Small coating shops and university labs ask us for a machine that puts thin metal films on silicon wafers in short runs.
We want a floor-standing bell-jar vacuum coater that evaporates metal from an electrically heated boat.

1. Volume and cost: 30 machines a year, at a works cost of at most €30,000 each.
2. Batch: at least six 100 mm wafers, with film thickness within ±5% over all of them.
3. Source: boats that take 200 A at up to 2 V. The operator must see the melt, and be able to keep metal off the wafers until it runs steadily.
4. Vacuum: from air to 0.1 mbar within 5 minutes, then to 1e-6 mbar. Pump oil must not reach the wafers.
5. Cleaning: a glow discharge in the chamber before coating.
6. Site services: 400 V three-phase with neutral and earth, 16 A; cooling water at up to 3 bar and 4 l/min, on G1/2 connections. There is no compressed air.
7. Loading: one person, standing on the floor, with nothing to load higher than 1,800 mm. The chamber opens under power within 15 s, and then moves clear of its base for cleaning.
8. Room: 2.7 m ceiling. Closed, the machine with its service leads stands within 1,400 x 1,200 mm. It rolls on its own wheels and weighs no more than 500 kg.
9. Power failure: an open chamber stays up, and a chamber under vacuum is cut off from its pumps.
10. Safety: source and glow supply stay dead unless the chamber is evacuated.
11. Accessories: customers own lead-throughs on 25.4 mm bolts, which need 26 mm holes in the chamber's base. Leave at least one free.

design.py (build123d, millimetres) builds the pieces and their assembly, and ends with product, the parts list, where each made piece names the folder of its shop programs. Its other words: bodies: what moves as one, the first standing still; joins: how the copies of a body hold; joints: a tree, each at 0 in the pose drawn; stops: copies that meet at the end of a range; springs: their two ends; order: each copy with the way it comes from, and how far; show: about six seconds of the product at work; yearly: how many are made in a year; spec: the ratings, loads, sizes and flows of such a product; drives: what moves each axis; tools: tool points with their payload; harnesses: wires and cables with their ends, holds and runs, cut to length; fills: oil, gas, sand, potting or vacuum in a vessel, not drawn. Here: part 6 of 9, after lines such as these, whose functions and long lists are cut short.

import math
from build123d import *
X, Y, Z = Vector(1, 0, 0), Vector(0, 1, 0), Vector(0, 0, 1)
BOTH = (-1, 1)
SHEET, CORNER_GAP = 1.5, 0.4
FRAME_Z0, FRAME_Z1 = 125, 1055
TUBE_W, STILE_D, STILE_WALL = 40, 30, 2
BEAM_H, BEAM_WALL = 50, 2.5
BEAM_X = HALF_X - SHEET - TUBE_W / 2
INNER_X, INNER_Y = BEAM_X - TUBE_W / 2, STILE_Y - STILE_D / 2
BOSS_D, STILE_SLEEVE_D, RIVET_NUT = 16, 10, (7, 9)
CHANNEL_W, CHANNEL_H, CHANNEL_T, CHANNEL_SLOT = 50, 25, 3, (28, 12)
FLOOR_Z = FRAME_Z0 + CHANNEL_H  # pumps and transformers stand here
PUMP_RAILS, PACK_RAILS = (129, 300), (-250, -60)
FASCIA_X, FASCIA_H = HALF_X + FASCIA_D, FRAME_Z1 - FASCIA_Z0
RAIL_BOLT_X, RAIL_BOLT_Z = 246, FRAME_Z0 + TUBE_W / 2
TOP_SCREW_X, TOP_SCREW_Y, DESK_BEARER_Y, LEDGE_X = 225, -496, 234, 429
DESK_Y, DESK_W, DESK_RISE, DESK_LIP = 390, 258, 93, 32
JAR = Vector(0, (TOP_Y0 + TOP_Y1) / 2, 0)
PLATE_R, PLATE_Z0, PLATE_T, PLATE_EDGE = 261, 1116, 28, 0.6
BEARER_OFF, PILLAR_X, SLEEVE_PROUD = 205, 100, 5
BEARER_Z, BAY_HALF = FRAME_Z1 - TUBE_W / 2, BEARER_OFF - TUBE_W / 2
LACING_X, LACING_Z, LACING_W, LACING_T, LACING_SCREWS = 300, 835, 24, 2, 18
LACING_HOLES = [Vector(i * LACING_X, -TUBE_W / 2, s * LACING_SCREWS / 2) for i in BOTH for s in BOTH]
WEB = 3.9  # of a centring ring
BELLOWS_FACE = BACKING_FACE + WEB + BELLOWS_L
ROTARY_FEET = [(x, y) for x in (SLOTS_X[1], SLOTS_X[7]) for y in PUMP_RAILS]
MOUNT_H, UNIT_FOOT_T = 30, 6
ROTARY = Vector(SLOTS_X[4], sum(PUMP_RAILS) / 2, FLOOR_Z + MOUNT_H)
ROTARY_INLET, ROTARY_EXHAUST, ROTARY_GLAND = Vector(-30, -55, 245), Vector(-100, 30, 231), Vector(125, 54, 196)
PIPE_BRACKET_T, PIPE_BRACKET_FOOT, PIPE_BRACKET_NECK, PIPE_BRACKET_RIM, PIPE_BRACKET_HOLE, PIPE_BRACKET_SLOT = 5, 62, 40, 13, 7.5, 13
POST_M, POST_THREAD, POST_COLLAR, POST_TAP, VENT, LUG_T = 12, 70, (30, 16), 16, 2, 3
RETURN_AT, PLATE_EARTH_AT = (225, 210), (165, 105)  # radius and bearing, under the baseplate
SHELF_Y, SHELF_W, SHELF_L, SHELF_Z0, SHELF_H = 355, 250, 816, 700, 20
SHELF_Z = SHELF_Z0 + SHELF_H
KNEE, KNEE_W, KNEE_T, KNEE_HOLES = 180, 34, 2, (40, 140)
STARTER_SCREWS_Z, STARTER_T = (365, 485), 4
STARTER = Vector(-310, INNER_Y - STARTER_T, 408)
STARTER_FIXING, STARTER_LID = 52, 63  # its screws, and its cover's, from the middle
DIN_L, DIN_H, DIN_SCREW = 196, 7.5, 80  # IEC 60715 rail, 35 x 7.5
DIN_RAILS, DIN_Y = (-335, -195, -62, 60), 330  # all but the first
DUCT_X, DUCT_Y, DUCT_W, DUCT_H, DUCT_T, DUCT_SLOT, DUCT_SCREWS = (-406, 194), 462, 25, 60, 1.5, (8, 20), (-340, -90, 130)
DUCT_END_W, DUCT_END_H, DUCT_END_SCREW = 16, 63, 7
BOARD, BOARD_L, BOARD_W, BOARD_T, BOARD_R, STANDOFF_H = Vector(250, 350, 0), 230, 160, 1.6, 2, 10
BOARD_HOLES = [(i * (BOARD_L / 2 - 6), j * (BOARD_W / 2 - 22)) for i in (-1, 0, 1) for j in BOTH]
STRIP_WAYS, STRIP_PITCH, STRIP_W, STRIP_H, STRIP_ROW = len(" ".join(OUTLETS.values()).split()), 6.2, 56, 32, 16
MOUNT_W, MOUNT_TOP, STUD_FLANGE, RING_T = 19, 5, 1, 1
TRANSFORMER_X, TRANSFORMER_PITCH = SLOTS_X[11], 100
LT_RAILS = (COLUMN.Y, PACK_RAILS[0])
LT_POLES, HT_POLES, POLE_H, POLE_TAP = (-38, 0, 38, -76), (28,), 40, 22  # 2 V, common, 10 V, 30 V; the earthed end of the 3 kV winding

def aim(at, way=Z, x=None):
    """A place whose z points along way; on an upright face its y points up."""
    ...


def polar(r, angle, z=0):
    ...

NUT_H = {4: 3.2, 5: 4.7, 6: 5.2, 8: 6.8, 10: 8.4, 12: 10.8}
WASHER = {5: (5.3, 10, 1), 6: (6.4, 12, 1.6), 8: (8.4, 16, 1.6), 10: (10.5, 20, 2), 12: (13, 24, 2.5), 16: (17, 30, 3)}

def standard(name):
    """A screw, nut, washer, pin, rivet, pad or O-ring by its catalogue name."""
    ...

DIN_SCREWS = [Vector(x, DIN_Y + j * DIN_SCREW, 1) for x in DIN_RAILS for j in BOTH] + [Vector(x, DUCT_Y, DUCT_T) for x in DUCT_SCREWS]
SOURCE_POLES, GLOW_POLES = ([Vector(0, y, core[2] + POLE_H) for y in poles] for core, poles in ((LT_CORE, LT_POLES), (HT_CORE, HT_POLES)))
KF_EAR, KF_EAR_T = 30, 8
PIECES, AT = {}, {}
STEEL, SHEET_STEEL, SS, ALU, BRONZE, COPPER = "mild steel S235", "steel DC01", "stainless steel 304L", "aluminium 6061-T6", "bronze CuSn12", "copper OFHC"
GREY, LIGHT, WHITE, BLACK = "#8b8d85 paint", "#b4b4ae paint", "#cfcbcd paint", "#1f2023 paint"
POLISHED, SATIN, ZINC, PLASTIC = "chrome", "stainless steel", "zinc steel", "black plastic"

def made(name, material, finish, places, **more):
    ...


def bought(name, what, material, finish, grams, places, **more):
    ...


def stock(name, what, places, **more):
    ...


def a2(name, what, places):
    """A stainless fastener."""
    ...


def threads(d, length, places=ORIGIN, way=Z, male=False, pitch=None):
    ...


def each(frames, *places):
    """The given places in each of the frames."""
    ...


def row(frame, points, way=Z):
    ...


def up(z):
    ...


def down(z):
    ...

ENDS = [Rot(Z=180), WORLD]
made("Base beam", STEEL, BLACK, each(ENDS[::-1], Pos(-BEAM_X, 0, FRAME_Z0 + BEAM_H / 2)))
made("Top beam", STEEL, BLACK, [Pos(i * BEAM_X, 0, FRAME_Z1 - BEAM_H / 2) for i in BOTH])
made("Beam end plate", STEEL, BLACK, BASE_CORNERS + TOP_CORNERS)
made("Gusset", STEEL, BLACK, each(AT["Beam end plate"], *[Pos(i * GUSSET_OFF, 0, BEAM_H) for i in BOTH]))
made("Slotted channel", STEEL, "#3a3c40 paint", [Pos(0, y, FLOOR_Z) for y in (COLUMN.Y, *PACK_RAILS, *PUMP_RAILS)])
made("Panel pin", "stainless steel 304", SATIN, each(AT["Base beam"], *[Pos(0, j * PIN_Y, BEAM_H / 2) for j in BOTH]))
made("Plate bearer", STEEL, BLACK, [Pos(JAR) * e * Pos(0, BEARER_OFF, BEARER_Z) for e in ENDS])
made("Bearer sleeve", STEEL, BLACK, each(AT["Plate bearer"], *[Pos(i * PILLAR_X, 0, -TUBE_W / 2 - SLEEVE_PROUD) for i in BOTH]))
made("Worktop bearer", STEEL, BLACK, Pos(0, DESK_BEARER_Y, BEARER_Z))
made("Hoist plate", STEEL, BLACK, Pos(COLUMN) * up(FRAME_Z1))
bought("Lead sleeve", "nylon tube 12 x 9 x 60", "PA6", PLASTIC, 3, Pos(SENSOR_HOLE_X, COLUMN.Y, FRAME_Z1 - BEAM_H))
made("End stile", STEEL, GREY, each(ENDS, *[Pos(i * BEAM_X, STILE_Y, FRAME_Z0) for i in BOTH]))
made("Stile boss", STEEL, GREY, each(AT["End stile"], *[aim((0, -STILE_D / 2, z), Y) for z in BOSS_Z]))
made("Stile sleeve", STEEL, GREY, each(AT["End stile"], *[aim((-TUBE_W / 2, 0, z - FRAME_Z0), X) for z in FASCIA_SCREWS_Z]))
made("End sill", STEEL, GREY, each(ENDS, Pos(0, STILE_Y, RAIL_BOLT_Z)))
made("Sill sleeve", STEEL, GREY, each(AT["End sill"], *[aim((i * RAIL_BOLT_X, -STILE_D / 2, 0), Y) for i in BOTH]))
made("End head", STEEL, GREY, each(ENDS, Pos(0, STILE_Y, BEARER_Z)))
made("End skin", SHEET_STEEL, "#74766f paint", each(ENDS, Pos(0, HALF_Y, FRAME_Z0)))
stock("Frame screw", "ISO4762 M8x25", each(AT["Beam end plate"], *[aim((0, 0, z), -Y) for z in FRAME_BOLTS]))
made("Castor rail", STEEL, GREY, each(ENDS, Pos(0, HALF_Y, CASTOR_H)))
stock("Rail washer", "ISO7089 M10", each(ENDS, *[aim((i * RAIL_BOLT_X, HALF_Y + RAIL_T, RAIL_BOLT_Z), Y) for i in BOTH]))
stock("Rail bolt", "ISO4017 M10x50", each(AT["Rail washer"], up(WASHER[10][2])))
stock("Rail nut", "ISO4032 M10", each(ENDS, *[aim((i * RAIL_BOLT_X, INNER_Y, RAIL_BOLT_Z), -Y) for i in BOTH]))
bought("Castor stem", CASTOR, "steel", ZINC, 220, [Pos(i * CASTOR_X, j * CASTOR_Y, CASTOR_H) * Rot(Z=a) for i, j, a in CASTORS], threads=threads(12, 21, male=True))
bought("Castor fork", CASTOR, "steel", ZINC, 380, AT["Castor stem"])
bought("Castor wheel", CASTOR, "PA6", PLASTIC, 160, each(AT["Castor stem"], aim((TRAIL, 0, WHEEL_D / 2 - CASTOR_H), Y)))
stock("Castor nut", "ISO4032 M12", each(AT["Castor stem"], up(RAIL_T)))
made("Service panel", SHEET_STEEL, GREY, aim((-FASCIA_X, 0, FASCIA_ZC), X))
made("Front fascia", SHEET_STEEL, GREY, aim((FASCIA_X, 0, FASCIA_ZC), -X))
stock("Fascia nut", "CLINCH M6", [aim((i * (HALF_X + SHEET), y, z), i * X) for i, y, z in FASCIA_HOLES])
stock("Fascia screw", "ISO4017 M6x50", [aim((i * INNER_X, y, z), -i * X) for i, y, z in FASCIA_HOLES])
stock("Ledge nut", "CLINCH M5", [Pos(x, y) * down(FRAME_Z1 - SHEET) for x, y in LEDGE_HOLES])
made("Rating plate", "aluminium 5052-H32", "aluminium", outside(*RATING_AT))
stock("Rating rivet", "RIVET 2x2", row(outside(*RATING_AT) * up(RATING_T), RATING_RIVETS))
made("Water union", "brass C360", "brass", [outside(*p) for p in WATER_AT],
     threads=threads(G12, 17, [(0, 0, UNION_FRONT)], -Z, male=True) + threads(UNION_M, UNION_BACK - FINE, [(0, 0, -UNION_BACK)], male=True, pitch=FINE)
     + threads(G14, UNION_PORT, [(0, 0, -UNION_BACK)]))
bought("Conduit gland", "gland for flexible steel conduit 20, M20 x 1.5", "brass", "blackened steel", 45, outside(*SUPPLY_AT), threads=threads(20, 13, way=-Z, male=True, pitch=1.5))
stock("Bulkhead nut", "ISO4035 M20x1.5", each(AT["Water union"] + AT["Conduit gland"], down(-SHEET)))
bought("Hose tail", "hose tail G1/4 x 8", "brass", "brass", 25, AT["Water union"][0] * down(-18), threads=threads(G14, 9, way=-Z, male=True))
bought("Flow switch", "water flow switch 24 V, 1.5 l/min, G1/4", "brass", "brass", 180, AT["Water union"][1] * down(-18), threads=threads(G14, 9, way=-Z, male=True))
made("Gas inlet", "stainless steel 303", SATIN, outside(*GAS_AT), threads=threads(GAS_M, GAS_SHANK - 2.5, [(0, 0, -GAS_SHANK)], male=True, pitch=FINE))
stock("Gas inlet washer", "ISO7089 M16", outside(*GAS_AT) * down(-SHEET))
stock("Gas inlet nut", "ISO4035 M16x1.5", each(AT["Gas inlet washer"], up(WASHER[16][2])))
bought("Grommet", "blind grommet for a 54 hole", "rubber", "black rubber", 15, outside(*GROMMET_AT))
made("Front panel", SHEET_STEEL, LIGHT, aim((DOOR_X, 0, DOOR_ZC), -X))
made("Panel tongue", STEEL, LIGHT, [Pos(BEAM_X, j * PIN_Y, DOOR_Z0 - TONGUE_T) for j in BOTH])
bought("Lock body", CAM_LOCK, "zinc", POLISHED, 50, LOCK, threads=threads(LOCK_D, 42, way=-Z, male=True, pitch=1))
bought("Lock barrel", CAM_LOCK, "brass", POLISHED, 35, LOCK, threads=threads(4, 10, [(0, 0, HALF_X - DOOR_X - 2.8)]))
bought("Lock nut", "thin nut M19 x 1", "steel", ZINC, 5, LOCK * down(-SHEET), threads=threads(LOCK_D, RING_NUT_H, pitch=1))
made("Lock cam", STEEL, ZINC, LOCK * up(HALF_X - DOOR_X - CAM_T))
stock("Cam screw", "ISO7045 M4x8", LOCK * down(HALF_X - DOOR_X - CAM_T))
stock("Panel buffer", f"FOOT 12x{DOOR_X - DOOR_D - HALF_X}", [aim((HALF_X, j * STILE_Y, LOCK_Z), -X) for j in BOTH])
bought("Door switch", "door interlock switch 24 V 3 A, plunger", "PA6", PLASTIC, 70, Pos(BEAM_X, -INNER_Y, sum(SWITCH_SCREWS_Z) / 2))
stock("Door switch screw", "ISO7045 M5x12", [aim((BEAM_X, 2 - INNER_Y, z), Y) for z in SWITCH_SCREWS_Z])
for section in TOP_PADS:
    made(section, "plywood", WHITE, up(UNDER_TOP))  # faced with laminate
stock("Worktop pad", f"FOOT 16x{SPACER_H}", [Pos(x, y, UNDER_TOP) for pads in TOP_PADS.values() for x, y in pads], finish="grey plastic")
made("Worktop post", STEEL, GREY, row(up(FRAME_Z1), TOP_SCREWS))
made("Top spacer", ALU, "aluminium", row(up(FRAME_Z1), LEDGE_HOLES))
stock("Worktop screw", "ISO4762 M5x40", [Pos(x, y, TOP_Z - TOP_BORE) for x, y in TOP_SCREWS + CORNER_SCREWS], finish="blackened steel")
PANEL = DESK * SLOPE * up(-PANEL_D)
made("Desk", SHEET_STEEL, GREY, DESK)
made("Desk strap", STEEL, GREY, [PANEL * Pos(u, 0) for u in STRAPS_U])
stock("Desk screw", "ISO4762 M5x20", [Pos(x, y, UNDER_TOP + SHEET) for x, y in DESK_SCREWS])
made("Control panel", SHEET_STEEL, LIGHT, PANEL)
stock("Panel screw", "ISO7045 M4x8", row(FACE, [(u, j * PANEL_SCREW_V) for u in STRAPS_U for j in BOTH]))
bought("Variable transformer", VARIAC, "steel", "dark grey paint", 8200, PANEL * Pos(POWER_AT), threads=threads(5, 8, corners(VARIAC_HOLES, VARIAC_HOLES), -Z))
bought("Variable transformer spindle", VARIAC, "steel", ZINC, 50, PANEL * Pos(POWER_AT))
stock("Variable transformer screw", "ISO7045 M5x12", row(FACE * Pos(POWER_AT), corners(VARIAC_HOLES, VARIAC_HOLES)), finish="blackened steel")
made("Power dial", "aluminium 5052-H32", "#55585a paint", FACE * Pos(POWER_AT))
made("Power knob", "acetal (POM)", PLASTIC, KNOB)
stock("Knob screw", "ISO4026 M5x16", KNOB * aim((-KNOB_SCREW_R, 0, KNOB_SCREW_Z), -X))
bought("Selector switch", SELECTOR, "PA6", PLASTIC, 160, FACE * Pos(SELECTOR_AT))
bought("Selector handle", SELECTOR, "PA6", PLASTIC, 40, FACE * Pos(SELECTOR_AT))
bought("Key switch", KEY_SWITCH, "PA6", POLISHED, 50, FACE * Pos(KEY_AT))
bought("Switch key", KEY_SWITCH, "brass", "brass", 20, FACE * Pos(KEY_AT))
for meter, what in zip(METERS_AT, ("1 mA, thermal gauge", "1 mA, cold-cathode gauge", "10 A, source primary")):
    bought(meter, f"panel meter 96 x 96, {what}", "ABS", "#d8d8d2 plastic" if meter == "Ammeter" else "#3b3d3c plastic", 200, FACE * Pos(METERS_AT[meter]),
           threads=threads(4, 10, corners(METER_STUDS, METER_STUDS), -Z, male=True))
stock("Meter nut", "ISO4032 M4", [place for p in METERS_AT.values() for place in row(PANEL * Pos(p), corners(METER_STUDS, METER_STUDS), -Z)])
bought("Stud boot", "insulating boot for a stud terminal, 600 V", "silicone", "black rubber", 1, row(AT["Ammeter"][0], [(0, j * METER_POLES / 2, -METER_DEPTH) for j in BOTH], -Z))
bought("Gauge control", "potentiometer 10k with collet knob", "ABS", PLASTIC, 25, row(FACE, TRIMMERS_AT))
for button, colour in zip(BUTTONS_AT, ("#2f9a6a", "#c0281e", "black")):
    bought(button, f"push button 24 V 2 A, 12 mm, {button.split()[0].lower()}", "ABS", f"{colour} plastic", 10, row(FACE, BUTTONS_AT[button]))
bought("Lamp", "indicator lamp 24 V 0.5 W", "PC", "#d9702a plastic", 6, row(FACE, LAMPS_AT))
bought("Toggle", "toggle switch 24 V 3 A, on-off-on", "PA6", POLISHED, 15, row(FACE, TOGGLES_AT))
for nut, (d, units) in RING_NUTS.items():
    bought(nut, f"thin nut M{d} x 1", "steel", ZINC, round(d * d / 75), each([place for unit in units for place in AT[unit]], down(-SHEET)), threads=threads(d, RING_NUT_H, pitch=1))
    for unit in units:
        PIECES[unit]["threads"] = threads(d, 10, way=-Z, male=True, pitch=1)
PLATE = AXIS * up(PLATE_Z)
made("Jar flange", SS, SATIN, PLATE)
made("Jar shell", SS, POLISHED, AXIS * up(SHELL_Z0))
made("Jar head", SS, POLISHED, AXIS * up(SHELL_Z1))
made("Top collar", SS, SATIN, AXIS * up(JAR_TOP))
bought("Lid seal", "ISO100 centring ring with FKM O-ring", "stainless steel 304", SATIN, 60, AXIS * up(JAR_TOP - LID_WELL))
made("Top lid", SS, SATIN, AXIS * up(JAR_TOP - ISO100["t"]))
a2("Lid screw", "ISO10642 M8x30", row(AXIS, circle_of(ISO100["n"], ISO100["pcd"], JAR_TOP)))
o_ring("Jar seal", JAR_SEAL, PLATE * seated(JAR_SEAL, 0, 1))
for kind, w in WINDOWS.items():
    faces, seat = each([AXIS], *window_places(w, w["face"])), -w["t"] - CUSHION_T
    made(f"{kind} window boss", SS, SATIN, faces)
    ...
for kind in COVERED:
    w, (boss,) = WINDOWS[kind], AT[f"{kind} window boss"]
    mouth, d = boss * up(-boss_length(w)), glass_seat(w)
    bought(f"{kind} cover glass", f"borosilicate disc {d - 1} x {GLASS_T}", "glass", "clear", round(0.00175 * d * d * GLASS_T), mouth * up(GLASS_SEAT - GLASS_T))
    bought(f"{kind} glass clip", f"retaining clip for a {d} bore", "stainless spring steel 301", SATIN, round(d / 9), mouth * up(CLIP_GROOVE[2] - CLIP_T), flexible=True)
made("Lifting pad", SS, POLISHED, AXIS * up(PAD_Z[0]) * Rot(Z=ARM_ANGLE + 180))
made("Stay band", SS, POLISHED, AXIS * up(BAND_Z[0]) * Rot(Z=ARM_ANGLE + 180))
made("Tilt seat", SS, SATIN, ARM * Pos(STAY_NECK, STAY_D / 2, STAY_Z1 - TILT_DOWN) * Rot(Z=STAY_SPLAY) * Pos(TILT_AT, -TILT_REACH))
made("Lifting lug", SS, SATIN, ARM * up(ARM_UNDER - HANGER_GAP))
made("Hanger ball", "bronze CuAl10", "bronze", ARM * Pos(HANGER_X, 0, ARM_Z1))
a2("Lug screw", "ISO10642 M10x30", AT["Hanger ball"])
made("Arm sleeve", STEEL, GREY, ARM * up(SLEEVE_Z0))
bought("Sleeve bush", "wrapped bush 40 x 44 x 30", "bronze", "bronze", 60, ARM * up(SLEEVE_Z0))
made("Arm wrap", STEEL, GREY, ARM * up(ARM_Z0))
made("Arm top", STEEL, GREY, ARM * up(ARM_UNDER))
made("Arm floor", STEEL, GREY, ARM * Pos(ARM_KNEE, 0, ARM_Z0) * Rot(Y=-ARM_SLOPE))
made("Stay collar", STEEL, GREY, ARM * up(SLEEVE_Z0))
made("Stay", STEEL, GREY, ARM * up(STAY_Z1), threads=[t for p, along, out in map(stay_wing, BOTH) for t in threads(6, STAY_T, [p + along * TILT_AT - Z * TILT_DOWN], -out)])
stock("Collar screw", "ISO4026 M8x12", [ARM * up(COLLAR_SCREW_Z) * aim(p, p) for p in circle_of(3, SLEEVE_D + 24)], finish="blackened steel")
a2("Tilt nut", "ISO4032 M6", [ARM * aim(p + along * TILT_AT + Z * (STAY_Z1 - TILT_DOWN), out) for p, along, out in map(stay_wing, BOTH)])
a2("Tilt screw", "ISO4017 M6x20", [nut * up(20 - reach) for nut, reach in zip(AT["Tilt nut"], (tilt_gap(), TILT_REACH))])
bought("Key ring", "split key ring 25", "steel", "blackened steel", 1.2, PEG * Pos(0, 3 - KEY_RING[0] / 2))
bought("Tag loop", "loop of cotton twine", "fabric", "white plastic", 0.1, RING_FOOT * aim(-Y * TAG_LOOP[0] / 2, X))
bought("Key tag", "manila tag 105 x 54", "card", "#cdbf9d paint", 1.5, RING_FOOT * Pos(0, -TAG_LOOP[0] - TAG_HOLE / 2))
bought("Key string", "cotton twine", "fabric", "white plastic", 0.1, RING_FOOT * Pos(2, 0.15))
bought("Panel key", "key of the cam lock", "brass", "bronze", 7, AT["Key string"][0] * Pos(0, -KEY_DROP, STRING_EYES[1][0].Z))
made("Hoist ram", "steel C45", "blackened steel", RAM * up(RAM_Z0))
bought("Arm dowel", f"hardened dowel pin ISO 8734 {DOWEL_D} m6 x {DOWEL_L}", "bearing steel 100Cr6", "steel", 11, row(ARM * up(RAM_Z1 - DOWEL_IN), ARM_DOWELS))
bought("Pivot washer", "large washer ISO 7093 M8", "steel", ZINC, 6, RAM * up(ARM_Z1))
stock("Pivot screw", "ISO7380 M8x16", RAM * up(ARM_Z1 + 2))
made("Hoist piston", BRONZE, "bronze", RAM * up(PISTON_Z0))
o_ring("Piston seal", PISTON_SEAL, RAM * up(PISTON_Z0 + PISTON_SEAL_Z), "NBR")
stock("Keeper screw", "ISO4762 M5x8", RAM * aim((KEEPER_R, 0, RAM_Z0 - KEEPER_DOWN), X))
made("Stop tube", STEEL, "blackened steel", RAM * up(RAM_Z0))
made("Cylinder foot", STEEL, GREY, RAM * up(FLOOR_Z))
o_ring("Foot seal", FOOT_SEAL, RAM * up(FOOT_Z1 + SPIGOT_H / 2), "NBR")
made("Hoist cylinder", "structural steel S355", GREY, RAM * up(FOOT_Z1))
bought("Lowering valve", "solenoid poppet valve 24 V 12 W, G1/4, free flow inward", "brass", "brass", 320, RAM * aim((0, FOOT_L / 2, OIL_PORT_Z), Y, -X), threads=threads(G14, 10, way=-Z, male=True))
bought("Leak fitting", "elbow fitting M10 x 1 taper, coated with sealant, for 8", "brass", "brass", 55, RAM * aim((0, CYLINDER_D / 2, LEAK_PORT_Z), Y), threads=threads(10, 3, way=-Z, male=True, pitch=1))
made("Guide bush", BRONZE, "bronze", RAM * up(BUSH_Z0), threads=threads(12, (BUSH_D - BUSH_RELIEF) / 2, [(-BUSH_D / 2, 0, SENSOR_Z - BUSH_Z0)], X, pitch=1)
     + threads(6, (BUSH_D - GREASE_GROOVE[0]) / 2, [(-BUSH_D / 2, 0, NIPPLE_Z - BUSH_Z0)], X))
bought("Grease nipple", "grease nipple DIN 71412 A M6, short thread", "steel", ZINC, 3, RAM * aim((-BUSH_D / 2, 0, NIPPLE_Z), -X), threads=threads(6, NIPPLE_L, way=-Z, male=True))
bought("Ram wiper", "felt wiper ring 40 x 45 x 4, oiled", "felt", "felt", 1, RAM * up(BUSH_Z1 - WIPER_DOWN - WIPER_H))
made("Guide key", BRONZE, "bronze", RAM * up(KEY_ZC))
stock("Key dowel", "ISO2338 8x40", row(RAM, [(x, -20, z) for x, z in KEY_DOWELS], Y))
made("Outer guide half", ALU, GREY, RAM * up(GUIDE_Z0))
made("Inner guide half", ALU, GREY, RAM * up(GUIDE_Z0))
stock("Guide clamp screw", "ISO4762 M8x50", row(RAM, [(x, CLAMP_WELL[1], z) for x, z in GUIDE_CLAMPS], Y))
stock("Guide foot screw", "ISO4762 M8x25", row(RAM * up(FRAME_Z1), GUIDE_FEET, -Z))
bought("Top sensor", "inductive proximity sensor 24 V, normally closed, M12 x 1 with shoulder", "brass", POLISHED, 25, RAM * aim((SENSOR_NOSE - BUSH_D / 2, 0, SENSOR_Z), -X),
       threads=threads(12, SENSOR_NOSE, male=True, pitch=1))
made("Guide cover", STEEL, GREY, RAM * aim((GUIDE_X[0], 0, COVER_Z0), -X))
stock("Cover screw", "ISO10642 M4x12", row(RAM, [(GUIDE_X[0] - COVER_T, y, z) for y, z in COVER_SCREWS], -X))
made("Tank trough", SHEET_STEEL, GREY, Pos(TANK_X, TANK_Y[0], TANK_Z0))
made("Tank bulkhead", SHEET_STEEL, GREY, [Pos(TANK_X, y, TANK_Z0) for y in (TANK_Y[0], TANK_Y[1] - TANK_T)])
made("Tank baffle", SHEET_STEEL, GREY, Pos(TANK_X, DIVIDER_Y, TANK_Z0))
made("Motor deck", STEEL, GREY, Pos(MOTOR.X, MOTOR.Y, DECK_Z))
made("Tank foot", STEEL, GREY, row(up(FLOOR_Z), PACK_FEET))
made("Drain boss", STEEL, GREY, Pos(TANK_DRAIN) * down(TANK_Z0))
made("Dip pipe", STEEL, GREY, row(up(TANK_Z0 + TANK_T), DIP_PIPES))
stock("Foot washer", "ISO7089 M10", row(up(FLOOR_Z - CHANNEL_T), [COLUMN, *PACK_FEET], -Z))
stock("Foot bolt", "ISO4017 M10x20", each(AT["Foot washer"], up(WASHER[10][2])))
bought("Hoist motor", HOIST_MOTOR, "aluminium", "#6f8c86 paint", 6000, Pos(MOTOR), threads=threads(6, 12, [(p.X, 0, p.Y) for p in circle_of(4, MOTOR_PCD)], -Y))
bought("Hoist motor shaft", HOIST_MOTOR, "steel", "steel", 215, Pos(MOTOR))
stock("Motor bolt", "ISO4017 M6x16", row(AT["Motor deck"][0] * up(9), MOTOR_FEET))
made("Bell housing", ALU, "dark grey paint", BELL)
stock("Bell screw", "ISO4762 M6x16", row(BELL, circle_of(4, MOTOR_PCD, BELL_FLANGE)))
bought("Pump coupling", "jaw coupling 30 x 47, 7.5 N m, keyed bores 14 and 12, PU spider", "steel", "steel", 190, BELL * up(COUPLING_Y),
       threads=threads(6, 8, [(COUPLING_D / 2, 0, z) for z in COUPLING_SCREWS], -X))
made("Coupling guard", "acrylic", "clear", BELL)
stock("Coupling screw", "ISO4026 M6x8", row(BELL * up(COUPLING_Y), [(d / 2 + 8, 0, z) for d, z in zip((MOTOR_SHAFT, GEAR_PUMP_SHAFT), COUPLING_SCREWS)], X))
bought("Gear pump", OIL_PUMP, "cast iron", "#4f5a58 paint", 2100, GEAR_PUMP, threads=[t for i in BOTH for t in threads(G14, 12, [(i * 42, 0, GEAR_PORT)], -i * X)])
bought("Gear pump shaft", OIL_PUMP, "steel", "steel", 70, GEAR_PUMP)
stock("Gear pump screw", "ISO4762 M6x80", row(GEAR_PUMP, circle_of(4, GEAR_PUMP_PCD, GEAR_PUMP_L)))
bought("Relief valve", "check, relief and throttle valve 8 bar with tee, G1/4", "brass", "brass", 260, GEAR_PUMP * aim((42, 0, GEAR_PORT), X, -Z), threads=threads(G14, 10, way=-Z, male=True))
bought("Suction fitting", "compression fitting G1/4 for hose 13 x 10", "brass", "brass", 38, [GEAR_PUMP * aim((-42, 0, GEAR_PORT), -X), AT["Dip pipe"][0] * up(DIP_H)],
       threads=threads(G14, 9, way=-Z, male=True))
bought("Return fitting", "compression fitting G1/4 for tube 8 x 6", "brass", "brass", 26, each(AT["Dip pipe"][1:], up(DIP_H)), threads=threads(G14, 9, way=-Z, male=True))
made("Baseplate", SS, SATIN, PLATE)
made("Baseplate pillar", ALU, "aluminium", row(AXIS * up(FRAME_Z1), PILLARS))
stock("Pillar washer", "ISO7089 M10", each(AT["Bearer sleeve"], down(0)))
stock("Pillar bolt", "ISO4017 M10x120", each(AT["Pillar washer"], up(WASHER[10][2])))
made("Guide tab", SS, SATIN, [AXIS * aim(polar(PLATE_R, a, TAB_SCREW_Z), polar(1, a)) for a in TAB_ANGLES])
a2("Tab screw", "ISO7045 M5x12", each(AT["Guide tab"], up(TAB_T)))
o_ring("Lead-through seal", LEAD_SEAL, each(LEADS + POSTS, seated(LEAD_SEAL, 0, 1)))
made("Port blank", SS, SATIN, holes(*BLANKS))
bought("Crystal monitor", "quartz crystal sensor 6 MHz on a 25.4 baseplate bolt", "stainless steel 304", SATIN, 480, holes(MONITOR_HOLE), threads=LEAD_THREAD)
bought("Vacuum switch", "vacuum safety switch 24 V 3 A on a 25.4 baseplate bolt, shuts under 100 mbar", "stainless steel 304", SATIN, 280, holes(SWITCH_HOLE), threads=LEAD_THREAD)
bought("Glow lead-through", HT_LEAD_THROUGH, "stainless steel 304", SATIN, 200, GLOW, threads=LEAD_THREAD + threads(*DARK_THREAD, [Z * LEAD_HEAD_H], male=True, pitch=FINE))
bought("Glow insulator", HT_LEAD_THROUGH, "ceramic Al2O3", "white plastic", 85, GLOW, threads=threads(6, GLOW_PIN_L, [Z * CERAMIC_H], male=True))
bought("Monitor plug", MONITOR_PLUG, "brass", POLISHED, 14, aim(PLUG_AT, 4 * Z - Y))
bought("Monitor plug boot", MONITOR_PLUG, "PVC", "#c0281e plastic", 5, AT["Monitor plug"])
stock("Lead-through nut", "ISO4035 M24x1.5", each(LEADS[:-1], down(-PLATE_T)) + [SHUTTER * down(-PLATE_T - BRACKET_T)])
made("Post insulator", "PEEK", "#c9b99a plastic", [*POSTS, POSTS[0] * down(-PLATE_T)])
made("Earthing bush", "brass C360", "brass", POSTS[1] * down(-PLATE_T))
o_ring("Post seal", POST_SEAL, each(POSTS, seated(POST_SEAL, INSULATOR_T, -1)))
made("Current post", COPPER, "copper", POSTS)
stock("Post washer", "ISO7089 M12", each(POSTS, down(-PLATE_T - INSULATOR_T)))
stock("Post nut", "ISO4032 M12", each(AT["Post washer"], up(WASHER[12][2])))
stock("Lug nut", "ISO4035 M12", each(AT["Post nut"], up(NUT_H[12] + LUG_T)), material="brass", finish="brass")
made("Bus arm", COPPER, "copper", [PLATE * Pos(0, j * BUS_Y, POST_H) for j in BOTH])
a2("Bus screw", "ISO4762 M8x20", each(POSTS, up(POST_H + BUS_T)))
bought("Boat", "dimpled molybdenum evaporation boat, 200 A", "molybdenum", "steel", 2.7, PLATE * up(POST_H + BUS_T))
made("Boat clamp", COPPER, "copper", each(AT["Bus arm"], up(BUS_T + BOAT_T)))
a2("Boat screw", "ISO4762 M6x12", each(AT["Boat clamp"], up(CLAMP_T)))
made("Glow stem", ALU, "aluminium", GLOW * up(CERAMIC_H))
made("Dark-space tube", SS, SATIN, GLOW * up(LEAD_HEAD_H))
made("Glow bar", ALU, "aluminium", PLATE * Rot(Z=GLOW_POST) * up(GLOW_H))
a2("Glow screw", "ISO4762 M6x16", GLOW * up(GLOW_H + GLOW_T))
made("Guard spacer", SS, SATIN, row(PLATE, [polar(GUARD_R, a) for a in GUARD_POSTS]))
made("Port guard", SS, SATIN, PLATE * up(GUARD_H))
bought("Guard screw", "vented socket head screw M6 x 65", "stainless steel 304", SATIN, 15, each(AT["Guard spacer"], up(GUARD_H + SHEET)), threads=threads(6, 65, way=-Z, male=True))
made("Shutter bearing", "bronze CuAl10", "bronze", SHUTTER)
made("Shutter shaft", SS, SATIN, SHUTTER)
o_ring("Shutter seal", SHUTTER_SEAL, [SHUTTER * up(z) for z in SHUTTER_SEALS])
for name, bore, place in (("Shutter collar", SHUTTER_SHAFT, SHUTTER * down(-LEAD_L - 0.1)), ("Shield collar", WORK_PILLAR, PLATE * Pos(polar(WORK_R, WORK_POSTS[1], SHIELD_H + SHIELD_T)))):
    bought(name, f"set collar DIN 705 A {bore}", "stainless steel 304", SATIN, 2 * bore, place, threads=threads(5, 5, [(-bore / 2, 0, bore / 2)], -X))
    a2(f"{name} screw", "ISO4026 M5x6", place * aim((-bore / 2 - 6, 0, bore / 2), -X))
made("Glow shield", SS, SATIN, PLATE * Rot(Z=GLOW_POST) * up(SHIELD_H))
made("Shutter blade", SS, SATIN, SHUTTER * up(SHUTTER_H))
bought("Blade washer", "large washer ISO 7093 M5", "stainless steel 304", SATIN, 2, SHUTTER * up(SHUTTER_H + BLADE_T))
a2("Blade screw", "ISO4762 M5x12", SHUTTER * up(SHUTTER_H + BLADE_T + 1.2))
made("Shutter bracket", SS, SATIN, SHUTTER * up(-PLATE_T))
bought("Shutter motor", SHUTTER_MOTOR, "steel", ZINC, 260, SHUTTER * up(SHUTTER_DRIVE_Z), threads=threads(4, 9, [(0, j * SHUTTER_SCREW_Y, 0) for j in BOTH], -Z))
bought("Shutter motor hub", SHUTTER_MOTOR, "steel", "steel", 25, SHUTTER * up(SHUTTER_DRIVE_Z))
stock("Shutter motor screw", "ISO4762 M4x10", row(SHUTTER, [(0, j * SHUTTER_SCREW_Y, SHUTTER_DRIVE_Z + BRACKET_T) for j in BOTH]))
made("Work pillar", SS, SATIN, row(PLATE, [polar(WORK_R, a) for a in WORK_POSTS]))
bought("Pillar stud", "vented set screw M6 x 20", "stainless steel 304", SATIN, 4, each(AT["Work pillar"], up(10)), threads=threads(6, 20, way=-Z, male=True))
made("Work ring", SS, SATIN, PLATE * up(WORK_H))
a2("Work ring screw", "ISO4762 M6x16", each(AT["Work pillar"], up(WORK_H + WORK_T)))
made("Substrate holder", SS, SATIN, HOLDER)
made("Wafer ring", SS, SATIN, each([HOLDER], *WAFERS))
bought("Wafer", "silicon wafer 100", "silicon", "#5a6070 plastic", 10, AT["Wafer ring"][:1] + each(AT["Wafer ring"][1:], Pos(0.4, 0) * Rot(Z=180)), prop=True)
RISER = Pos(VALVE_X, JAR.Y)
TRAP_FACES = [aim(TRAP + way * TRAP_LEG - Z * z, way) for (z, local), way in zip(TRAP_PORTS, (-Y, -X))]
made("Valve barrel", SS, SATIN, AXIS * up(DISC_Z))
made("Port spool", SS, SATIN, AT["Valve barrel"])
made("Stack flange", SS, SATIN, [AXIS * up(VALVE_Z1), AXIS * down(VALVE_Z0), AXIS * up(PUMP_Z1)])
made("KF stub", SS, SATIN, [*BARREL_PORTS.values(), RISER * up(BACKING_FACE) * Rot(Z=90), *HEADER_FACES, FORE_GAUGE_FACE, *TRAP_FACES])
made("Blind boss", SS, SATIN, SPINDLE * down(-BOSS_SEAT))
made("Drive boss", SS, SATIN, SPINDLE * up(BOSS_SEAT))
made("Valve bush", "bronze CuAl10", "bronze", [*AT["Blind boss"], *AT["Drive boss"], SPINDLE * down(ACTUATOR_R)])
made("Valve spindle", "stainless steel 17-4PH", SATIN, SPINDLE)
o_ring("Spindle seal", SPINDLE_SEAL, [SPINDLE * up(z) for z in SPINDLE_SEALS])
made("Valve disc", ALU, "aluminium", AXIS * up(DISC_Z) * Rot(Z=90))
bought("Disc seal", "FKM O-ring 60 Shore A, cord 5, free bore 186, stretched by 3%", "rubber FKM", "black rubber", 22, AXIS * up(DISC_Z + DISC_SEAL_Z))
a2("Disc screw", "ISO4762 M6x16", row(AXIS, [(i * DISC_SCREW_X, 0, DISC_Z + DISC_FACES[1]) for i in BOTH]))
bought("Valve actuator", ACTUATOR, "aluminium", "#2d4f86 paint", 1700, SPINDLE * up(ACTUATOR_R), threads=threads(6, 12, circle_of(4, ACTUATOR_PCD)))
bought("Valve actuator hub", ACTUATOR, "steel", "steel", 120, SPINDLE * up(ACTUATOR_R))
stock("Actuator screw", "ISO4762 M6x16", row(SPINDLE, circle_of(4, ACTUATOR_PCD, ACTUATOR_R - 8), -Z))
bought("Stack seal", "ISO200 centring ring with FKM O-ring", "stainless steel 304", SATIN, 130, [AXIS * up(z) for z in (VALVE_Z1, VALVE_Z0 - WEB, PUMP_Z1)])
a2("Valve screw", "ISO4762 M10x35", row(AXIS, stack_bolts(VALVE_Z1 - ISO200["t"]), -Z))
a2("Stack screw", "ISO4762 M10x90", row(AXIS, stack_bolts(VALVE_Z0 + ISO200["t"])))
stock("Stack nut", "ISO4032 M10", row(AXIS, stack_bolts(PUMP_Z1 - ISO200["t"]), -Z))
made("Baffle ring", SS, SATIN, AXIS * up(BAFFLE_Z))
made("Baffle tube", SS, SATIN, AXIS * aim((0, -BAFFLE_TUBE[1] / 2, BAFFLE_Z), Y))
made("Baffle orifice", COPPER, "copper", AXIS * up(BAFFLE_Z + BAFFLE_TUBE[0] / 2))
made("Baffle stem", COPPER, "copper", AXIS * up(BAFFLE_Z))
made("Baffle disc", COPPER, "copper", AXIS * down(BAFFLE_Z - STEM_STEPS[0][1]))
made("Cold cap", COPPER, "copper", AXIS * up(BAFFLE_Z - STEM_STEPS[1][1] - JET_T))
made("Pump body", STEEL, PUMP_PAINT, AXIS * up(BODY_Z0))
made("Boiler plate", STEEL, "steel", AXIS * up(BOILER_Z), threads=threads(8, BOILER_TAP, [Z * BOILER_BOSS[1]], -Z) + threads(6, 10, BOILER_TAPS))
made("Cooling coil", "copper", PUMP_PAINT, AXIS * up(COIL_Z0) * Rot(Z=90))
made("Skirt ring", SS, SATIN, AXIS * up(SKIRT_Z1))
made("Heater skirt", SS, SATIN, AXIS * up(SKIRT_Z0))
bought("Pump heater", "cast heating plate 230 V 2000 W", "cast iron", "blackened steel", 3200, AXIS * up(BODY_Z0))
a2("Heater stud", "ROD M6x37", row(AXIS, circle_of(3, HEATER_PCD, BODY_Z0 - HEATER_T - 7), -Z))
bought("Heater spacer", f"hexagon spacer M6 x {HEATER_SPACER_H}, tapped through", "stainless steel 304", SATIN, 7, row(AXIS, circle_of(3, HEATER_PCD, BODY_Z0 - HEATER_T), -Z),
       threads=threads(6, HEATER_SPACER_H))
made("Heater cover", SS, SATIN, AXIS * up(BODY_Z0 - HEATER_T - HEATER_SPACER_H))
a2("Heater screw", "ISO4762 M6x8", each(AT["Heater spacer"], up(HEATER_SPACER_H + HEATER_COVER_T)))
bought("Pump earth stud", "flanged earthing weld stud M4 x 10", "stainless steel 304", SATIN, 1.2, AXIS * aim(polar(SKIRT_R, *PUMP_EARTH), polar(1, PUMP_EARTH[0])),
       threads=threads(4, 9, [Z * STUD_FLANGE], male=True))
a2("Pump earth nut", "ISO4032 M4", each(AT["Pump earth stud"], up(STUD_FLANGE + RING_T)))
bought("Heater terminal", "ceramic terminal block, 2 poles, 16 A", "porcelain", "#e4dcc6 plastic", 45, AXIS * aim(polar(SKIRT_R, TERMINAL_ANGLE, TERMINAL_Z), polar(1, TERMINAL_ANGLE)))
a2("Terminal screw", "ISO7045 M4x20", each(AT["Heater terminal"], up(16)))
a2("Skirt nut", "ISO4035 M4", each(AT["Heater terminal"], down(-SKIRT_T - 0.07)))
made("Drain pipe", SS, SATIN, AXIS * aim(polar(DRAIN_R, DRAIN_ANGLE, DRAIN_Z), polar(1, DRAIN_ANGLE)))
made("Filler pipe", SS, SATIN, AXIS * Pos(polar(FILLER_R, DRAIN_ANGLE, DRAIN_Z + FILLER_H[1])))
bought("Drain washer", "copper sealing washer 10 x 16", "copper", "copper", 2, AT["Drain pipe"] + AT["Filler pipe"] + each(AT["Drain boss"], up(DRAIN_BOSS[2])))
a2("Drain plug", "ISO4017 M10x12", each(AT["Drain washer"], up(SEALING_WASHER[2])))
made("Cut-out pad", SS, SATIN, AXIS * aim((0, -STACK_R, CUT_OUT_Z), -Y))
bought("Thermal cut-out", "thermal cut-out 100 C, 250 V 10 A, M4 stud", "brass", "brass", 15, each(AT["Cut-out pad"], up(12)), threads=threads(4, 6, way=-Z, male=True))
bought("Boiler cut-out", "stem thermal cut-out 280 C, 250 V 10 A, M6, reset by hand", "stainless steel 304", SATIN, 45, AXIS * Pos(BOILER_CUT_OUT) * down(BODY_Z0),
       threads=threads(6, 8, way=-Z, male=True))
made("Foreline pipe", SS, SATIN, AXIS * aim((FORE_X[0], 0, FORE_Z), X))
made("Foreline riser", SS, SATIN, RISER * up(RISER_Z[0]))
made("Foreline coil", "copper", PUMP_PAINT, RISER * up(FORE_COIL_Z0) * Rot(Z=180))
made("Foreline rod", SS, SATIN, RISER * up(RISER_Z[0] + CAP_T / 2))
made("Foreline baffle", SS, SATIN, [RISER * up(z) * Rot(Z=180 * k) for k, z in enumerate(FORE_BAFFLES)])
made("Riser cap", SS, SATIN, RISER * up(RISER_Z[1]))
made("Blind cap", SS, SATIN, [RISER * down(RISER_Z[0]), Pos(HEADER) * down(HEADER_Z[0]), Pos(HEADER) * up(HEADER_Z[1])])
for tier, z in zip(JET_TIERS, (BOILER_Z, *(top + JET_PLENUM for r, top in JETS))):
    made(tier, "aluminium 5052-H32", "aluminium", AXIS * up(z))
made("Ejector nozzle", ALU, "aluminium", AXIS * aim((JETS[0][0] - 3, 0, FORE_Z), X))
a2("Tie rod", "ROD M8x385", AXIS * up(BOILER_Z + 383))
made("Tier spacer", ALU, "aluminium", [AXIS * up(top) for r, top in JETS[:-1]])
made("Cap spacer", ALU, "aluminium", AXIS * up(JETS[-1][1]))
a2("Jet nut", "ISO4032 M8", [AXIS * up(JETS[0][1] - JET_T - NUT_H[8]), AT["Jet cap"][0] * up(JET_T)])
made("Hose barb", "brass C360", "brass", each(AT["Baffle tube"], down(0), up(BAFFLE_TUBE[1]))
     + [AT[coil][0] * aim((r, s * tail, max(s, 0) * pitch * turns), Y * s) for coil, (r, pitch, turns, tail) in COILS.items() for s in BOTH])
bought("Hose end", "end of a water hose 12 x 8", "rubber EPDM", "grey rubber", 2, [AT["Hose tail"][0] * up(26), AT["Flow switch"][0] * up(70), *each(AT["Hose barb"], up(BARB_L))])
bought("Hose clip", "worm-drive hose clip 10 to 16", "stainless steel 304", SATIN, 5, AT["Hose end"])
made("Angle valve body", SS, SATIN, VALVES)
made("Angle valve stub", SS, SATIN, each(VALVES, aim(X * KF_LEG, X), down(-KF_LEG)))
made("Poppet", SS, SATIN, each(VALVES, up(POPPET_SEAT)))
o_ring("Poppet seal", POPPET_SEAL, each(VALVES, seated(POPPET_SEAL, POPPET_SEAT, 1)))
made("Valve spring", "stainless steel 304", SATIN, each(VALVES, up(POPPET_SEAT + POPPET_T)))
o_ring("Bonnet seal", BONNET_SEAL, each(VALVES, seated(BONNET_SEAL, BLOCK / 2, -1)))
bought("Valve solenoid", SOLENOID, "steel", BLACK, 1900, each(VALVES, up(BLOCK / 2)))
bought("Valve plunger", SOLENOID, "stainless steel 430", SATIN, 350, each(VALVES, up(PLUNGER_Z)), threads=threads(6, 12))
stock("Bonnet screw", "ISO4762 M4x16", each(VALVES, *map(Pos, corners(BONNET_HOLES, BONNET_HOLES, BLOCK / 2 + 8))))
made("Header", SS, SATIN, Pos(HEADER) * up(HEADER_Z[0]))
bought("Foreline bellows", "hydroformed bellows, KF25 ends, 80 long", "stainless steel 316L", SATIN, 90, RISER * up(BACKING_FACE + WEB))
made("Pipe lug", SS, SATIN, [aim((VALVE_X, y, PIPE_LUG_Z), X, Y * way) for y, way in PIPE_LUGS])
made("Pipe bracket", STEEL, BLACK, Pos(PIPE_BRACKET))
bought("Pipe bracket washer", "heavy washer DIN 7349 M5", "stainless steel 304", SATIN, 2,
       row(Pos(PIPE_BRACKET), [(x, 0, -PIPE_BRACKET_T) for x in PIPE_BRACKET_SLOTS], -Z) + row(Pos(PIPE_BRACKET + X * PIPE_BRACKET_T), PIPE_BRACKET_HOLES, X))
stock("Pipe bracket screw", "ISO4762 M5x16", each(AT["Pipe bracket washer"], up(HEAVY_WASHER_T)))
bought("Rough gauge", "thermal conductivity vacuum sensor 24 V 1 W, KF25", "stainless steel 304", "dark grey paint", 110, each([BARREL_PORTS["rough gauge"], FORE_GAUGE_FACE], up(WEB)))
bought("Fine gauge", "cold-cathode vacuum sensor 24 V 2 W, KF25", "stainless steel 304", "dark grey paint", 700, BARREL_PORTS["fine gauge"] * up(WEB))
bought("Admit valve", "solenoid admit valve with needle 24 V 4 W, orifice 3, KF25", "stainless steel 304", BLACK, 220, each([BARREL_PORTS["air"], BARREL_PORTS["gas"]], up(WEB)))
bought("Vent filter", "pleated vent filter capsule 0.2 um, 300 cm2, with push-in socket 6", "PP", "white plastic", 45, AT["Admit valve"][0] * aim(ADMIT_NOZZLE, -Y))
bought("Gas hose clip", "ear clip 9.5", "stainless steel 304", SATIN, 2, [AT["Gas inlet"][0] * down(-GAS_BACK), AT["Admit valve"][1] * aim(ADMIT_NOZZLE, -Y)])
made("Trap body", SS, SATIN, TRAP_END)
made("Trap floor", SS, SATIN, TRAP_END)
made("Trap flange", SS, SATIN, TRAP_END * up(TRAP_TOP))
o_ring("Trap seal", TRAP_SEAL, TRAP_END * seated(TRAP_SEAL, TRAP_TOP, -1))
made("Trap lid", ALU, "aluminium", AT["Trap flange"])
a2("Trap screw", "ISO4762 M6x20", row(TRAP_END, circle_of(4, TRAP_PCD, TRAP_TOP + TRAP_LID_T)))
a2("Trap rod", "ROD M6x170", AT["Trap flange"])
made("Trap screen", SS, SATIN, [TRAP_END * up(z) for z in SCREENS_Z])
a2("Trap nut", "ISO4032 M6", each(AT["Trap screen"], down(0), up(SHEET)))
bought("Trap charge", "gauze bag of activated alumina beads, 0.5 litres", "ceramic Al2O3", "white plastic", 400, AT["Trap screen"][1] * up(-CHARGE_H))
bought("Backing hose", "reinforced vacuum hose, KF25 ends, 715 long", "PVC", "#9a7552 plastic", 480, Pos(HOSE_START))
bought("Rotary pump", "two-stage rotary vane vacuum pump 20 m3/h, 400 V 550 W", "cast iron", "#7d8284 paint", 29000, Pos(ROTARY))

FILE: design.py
bought("Rubber mount", "rubber mount 40 x 30, tapped M10", "rubber NR", "black rubber", 80, row(up(FLOOR_Z), ROTARY_FEET),
       threads=threads(10, 12, [(0, 0, 0), (0, 0, MOUNT_H - 12)]))
stock("Mount washer", "ISO7089 M10", row(up(FLOOR_Z - CHANNEL_T), ROTARY_FEET, -Z))
stock("Mount bolt", "ISO4017 M10x16", each(AT["Mount washer"], up(WASHER[10][2])) + row(up(ROTARY.Z + UNIT_FOOT_T), ROTARY_FEET))
bought("Mist filter", "oil mist filter 20 m3/h, KF25, with a nozzle for hose 19", "aluminium", "#7d8284 paint", 750, Pos(ROTARY + ROTARY_EXHAUST) * up(WEB))
KF_JOINTS = [*AT["KF stub"][:-2], Pos(ROTARY + ROTARY_INLET), TRAP_FACES[1], Pos(ROTARY + ROTARY_EXHAUST), RISER * up(BELLOWS_FACE)]
bought("KF seal", "KF25 centring ring with FKM O-ring", "stainless steel 304", "black rubber", 10, KF_JOINTS)
bought("KF clamp half", "KF25 clamp shell", "aluminium", "aluminium", 25, each(KF_JOINTS, up(WEB / 2), up(WEB / 2) * Rot(Z=180)), threads=threads(5, KF_EAR_T - 1, [(-KF_EAR, 1, 0)], Y))
stock("KF screw", "ISO4762 M5x16", each(AT["KF clamp half"], aim((KF_EAR, KF_EAR_T, 0), Y)))

# ---- Electrics
SOURCE_TRANSFORMER, GLOW_TRANSFORMER = "transformer 230 V 2 kVA to 2 V or 10 V 200 A or 30 V 65 A", "leakage transformer 230 V 300 VA to 3 kV 100 mA, potted, with screened lead"
bought("Source transformer", SOURCE_TRANSFORMER, "steel", "#4a4c50 paint", 17000, Pos(TRANSFORMER_X, sum(LT_RAILS) / 2, FLOOR_Z),
       threads=threads(POST_M, POLE_TAP, SOURCE_POLES, -Z))
bought("Source transformer coil", SOURCE_TRANSFORMER, "copper", "#4b2622 paint", 8000, AT["Source transformer"])
bought("Glow transformer", GLOW_TRANSFORMER, "steel", "#7a1f2b paint", 7500, Pos(TRANSFORMER_X, sum(PUMP_RAILS) / 2, FLOOR_Z),
       threads=threads(6, POLE_TAP, GLOW_POLES, -Z))
bought("Glow transformer coil", GLOW_TRANSFORMER, "copper", BLACK, 3000, AT["Glow transformer"])
stock("Source washer", "ISO7089 M12", row(AT["Source transformer"][0] * up(LUG_T), SOURCE_POLES[:2]), material="brass", finish="brass")
stock("Source bolt", "ISO4017 M12x25", each(AT["Source washer"], up(WASHER[POST_M][2])), material="brass", finish="brass")
bought("Cable lug", "tubular crimp lug 70 mm2, M12, bent 45 degrees", "copper", ZINC, 38,
       each(AT["Post nut"], up(NUT_H[POST_M])) + row(AT["Source transformer"][0], SOURCE_POLES[:2]))
stock("Glow bolt", "ISO4017 M6x12", row(AT["Glow transformer"][0] * up(RING_T), GLOW_POLES), material="brass", finish="brass")
for name, at in (("Return screw", RETURN_AT), ("Plate earth screw", PLATE_EARTH_AT)):
    a2(name, "ISO4762 M6x10", PLATE * Pos(polar(*at)) * down(-PLATE_T - RING_T))
TRANSFORMER_FEET = [(TRANSFORMER_X + i * TRANSFORMER_PITCH / 2, y) for y in LT_RAILS + PUMP_RAILS for i in BOTH]
stock("Transformer screw", "ISO4762 M10x25", row(up(FLOOR_Z + UNIT_FOOT_T), TRANSFORMER_FEET))
stock("Channel washer", "ISO7089 M10", row(up(FLOOR_Z - CHANNEL_T), TRANSFORMER_FEET, -Z))
stock("Channel nut", "ISO4032 M10", each(AT["Channel washer"], up(WASHER[10][2])))
made("Shelf bracket", SHEET_STEEL, GREY, [aim((i * (BEAM_X + KNEE_W / 2), INNER_Y, SHELF_Z0), -i * X, x) for i, x in zip(BOTH, (-Y, -Z))])
stock("Bracket screw", "ISO7045 M5x12", [aim((i * BEAM_X, INNER_Y - KNEE_T, SHELF_Z0 - h), -Y) for i in BOTH for h in KNEE_HOLES])
made("Shelf", SHEET_STEEL, GREY, Pos(0, SHELF_Y) * down(SHELF_Z))
stock("Shelf nut", f"STANDOFF M5x{SHELF_H}", [Pos(i * BEAM_X, INNER_Y - h) * down(SHELF_Z) for i in BOTH for h in KNEE_HOLES])
stock("Shelf screw", "ISO7045 M5x12", each(AT["Shelf nut"], up(SHELF_H + KNEE_T)))
bought("DIN rail", f"top-hat rail 35 x 7.5 x {DIN_L}", "steel", ZINC, 63, [Pos(x, DIN_Y, SHELF_Z) * Rot(Z=90) for x in DIN_RAILS])
bought("Wiring duct", "slotted wiring duct 25 x 60 x 600", "PVC", "grey plastic", 150, Pos(0, DUCT_Y, SHELF_Z))
bought("Duct lid", "lid for wiring duct 25 x 600", "PVC", "grey plastic", 45, Pos(0, DUCT_Y, SHELF_Z + DUCT_H))
made("Duct end", SHEET_STEEL, GREY, aim((-SHELF_L / 2, DUCT_Y, SHELF_Z0 + DUCT_END_SCREW), -X))
stock("DIN nut", "CLINCH M4", row(up(SHELF_Z - SHEET), [(p.X, p.Y) for p in DIN_SCREWS], -Z) + each(AT["Duct end"], down(-SHEET)))
stock("DIN screw", "ISO7045 M4x8", row(up(SHELF_Z), DIN_SCREWS) + each(AT["Duct end"], up(SHEET)))
CONTACTOR = "contactor 400 V 20 A, coil 24 V 3 W, with a mirror contact"
# Unit, rail, places along it, catalogue name, colour, grams
SWITCHGEAR = [("Isolator", 0, (-75,), "switch disconnector 400 V 25 A, 4 poles", "black", 160),
              ("Fuse holder", 0, (47, 19, -9), "fuse holder 500 V with 12 A fuse", "black", 90),
              ("Control fuse holder", 0, (-37,), "fuse holder 500 V with 2 A fuse", "black", 90),
              ("Earth terminal", 1, (-84,), "3 earth terminals 6 mm2", "green", 70),
              ("Control supply", 1, (-47,), "power supply 230 V to 24 V 240 W, class II", "grey", 600),
              ("Motor breaker", 1, (2,), "motor circuit breaker 400 V, 0.63 to 1 A", "grey", 260),
              ("Source fuse holder", 1, (38,), "fuse holder 500 V with 10 A fuse", "black", 90),
              ("Main contactor", 1, (74,), CONTACTOR, "grey", 210),
              ("Contactor", 2, (66, 20, -26, -72), CONTACTOR, "grey", 210),
              ("Terminal strip", 3, (0,), f"{STRIP_WAYS} push-in terminals 4 mm2 with bridge shafts, the earth ways bonded to the rail", "grey", 220)]
for unit, rail, spots, what, colour, grams in SWITCHGEAR:
    bought(unit, what, "PA6", f"{colour} plastic", grams, [AT["DIN rail"][rail] * Pos(u, 0, DIN_H) for u in spots])
for name, colour in (("Neutral bridge", "blue"), ("Earth bridge", "green")):
    bought(name, f"insulated plug-in bridge 32 A, pitch {STRIP_PITCH}, {colour}", "copper", f"{colour} plastic", 12, each(AT["Terminal strip"], up(STRIP_H)))
stock("Board standoff", f"STANDOFF M3x{STANDOFF_H}", row(Pos(BOARD) * up(SHELF_Z - SHEET), BOARD_HOLES))
made("Relay board", "FR4", "green plastic", Pos(BOARD) * up(SHELF_Z - SHEET + STANDOFF_H))
stock("Board screw", "ISO7045 M3x6", each(AT["Board standoff"], up(STANDOFF_H + BOARD_T)))
EARTHED = [("Shelf", Pos(-135, 240, SHELF_Z)), ("Worktop bearer", Pos(-90, DESK_BEARER_Y) * down(FRAME_Z1 - TUBE_W)), ("Control panel", PANEL * Pos(110, -25) * down(0)),
           ("Plate bearer-2", aim((-140, JAR.Y + BEARER_OFF - TUBE_W / 2, BEARER_Z), -Y)),
           # In pairs, for the straps from the painted pieces that are screwed on to the top frame, and from the base to an end
           ("Service panel", aim((SHEET - FASCIA_X, 320, 900), X)), ("Top beam-1", aim((-BEAM_X, 360, FRAME_Z1 - BEAM_H), -Z)),
           ("End head-2", aim((-290, INNER_Y, BEARER_Z), -Y)), ("Top beam-1", aim((-INNER_X, 420, BEARER_Z), X)),
           ("End head-1", aim((290, -INNER_Y, BEARER_Z), Y)), ("Top beam-2", aim((INNER_X, -420, BEARER_Z), -X)),
           ("Desk", aim((-170, DESK_Y - DESK_W / 2 + SHEET, 1090), Y)), ("Worktop bearer", aim((-50, DESK_BEARER_Y + TUBE_W / 2, BEARER_Z), Y)),
           ("Base beam-2", aim((INNER_X, 420, RAIL_BOLT_Z), -X)), ("End sill-2", aim((290, INNER_Y, RAIL_BOLT_Z), -Y))]
bought("Earth stud", "flanged earthing weld stud M6 x 14", "steel", "copper", 4, [place for piece, place in EARTHED], threads=threads(6, 13, [Z * STUD_FLANGE], male=True))
stock("Earth nut", "ISO4032 M6", each(AT["Earth stud"], up(STUD_FLANGE + RING_T)), material="brass", finish="brass")
STARTER_FACE, MOTOR_STARTER = aim(STARTER, -Y), "direct-on-line starter 400 V 1.6 A, coil 24 V, enclosed"
made("Starter plate", SHEET_STEEL, BLACK, STARTER_FACE)
stock("Starter plate screw", "ISO7045 M5x12", [aim((-BEAM_X, STARTER.Y, z), -Y) for z in STARTER_SCREWS_Z])
made("Lacing bar", SHEET_STEEL, BLACK, [Pos(JAR) * e * Pos(-LACING_X, 0, BEARER_Z) for e in ENDS[::-1]])
stock("Lacing screw", "ISO4762 M5x12", each(AT["Plate bearer"], *[aim(p - Y * LACING_T, -Y) for p in LACING_HOLES]))
bought("Rivet nut", "flush blind rivet nut M5", "steel", ZINC, 1.3,
       [place * down(-t) for screw, t in (("Bracket screw", KNEE_T), ("Starter plate screw", STARTER_T), ("Door switch screw", 2), ("Lacing screw", LACING_T)) for place in AT[screw]]
       + each(AT["Pipe bracket washer"][:2], down(-PIPE_BRACKET_T)),
       threads=threads(5, RIVET_NUT[1]))
bought("Starter base", MOTOR_STARTER, "ABS", PLASTIC, 650, STARTER_FACE, threads=threads(4, 12, [(0, j * STARTER_LID, 34) for j in BOTH], -Z))
stock("Starter screw", "ISO7045 M4x8", row(STARTER_FACE, [(0, j * STARTER_FIXING, 4) for j in BOTH]))
bought("Starter cover", "cover of the starter, with its buttons", "ABS", "white plastic", 150, STARTER_FACE * up(34))
stock("Starter cover screw", "ISO7045 M4x20", row(STARTER_FACE, [(0, j * STARTER_LID, 46) for j in BOTH]))


def placed(name, piece=None):
    """The copies of a piece; a standard part is drawn from its catalogue name."""
    piece = standard(PIECES[name]["bought"]) if piece is None else piece
    return [place * piece for place in AT[name]]


def every(*names):
    """Copies by name: a piece's name gives all of its copies."""
    return [c for n in names for c in ([f"{n}-{k + 1}" for k in range(len(AT[n]))] if n in AT else [n])]


def some(name, *numbers):
    return [f"{name}-{k}" for k in numbers]


def place_of(copy):
    name, _, number = copy.rpartition("-")
    return AT[name][int(number) - 1]


def point(place, at=(0, 0, 0)):
    return list((place * Pos(at)).position)


def heading(place, way=Z):
    return (place * Pos(way)).position - place.position


# ================================================================ Hoses and cables
HARNESSES, TIE_MOUNTS = [], []
LAID_AFTER = "Fascia screw-8"
STANDS_OUT = {"ferrule": 5, "ring": 11, "spade": 12, "solder": 1, "screw": 2, "M8": 16, "BNC": 28}
PLUG_H = {"J2": 18, "J3": 10}
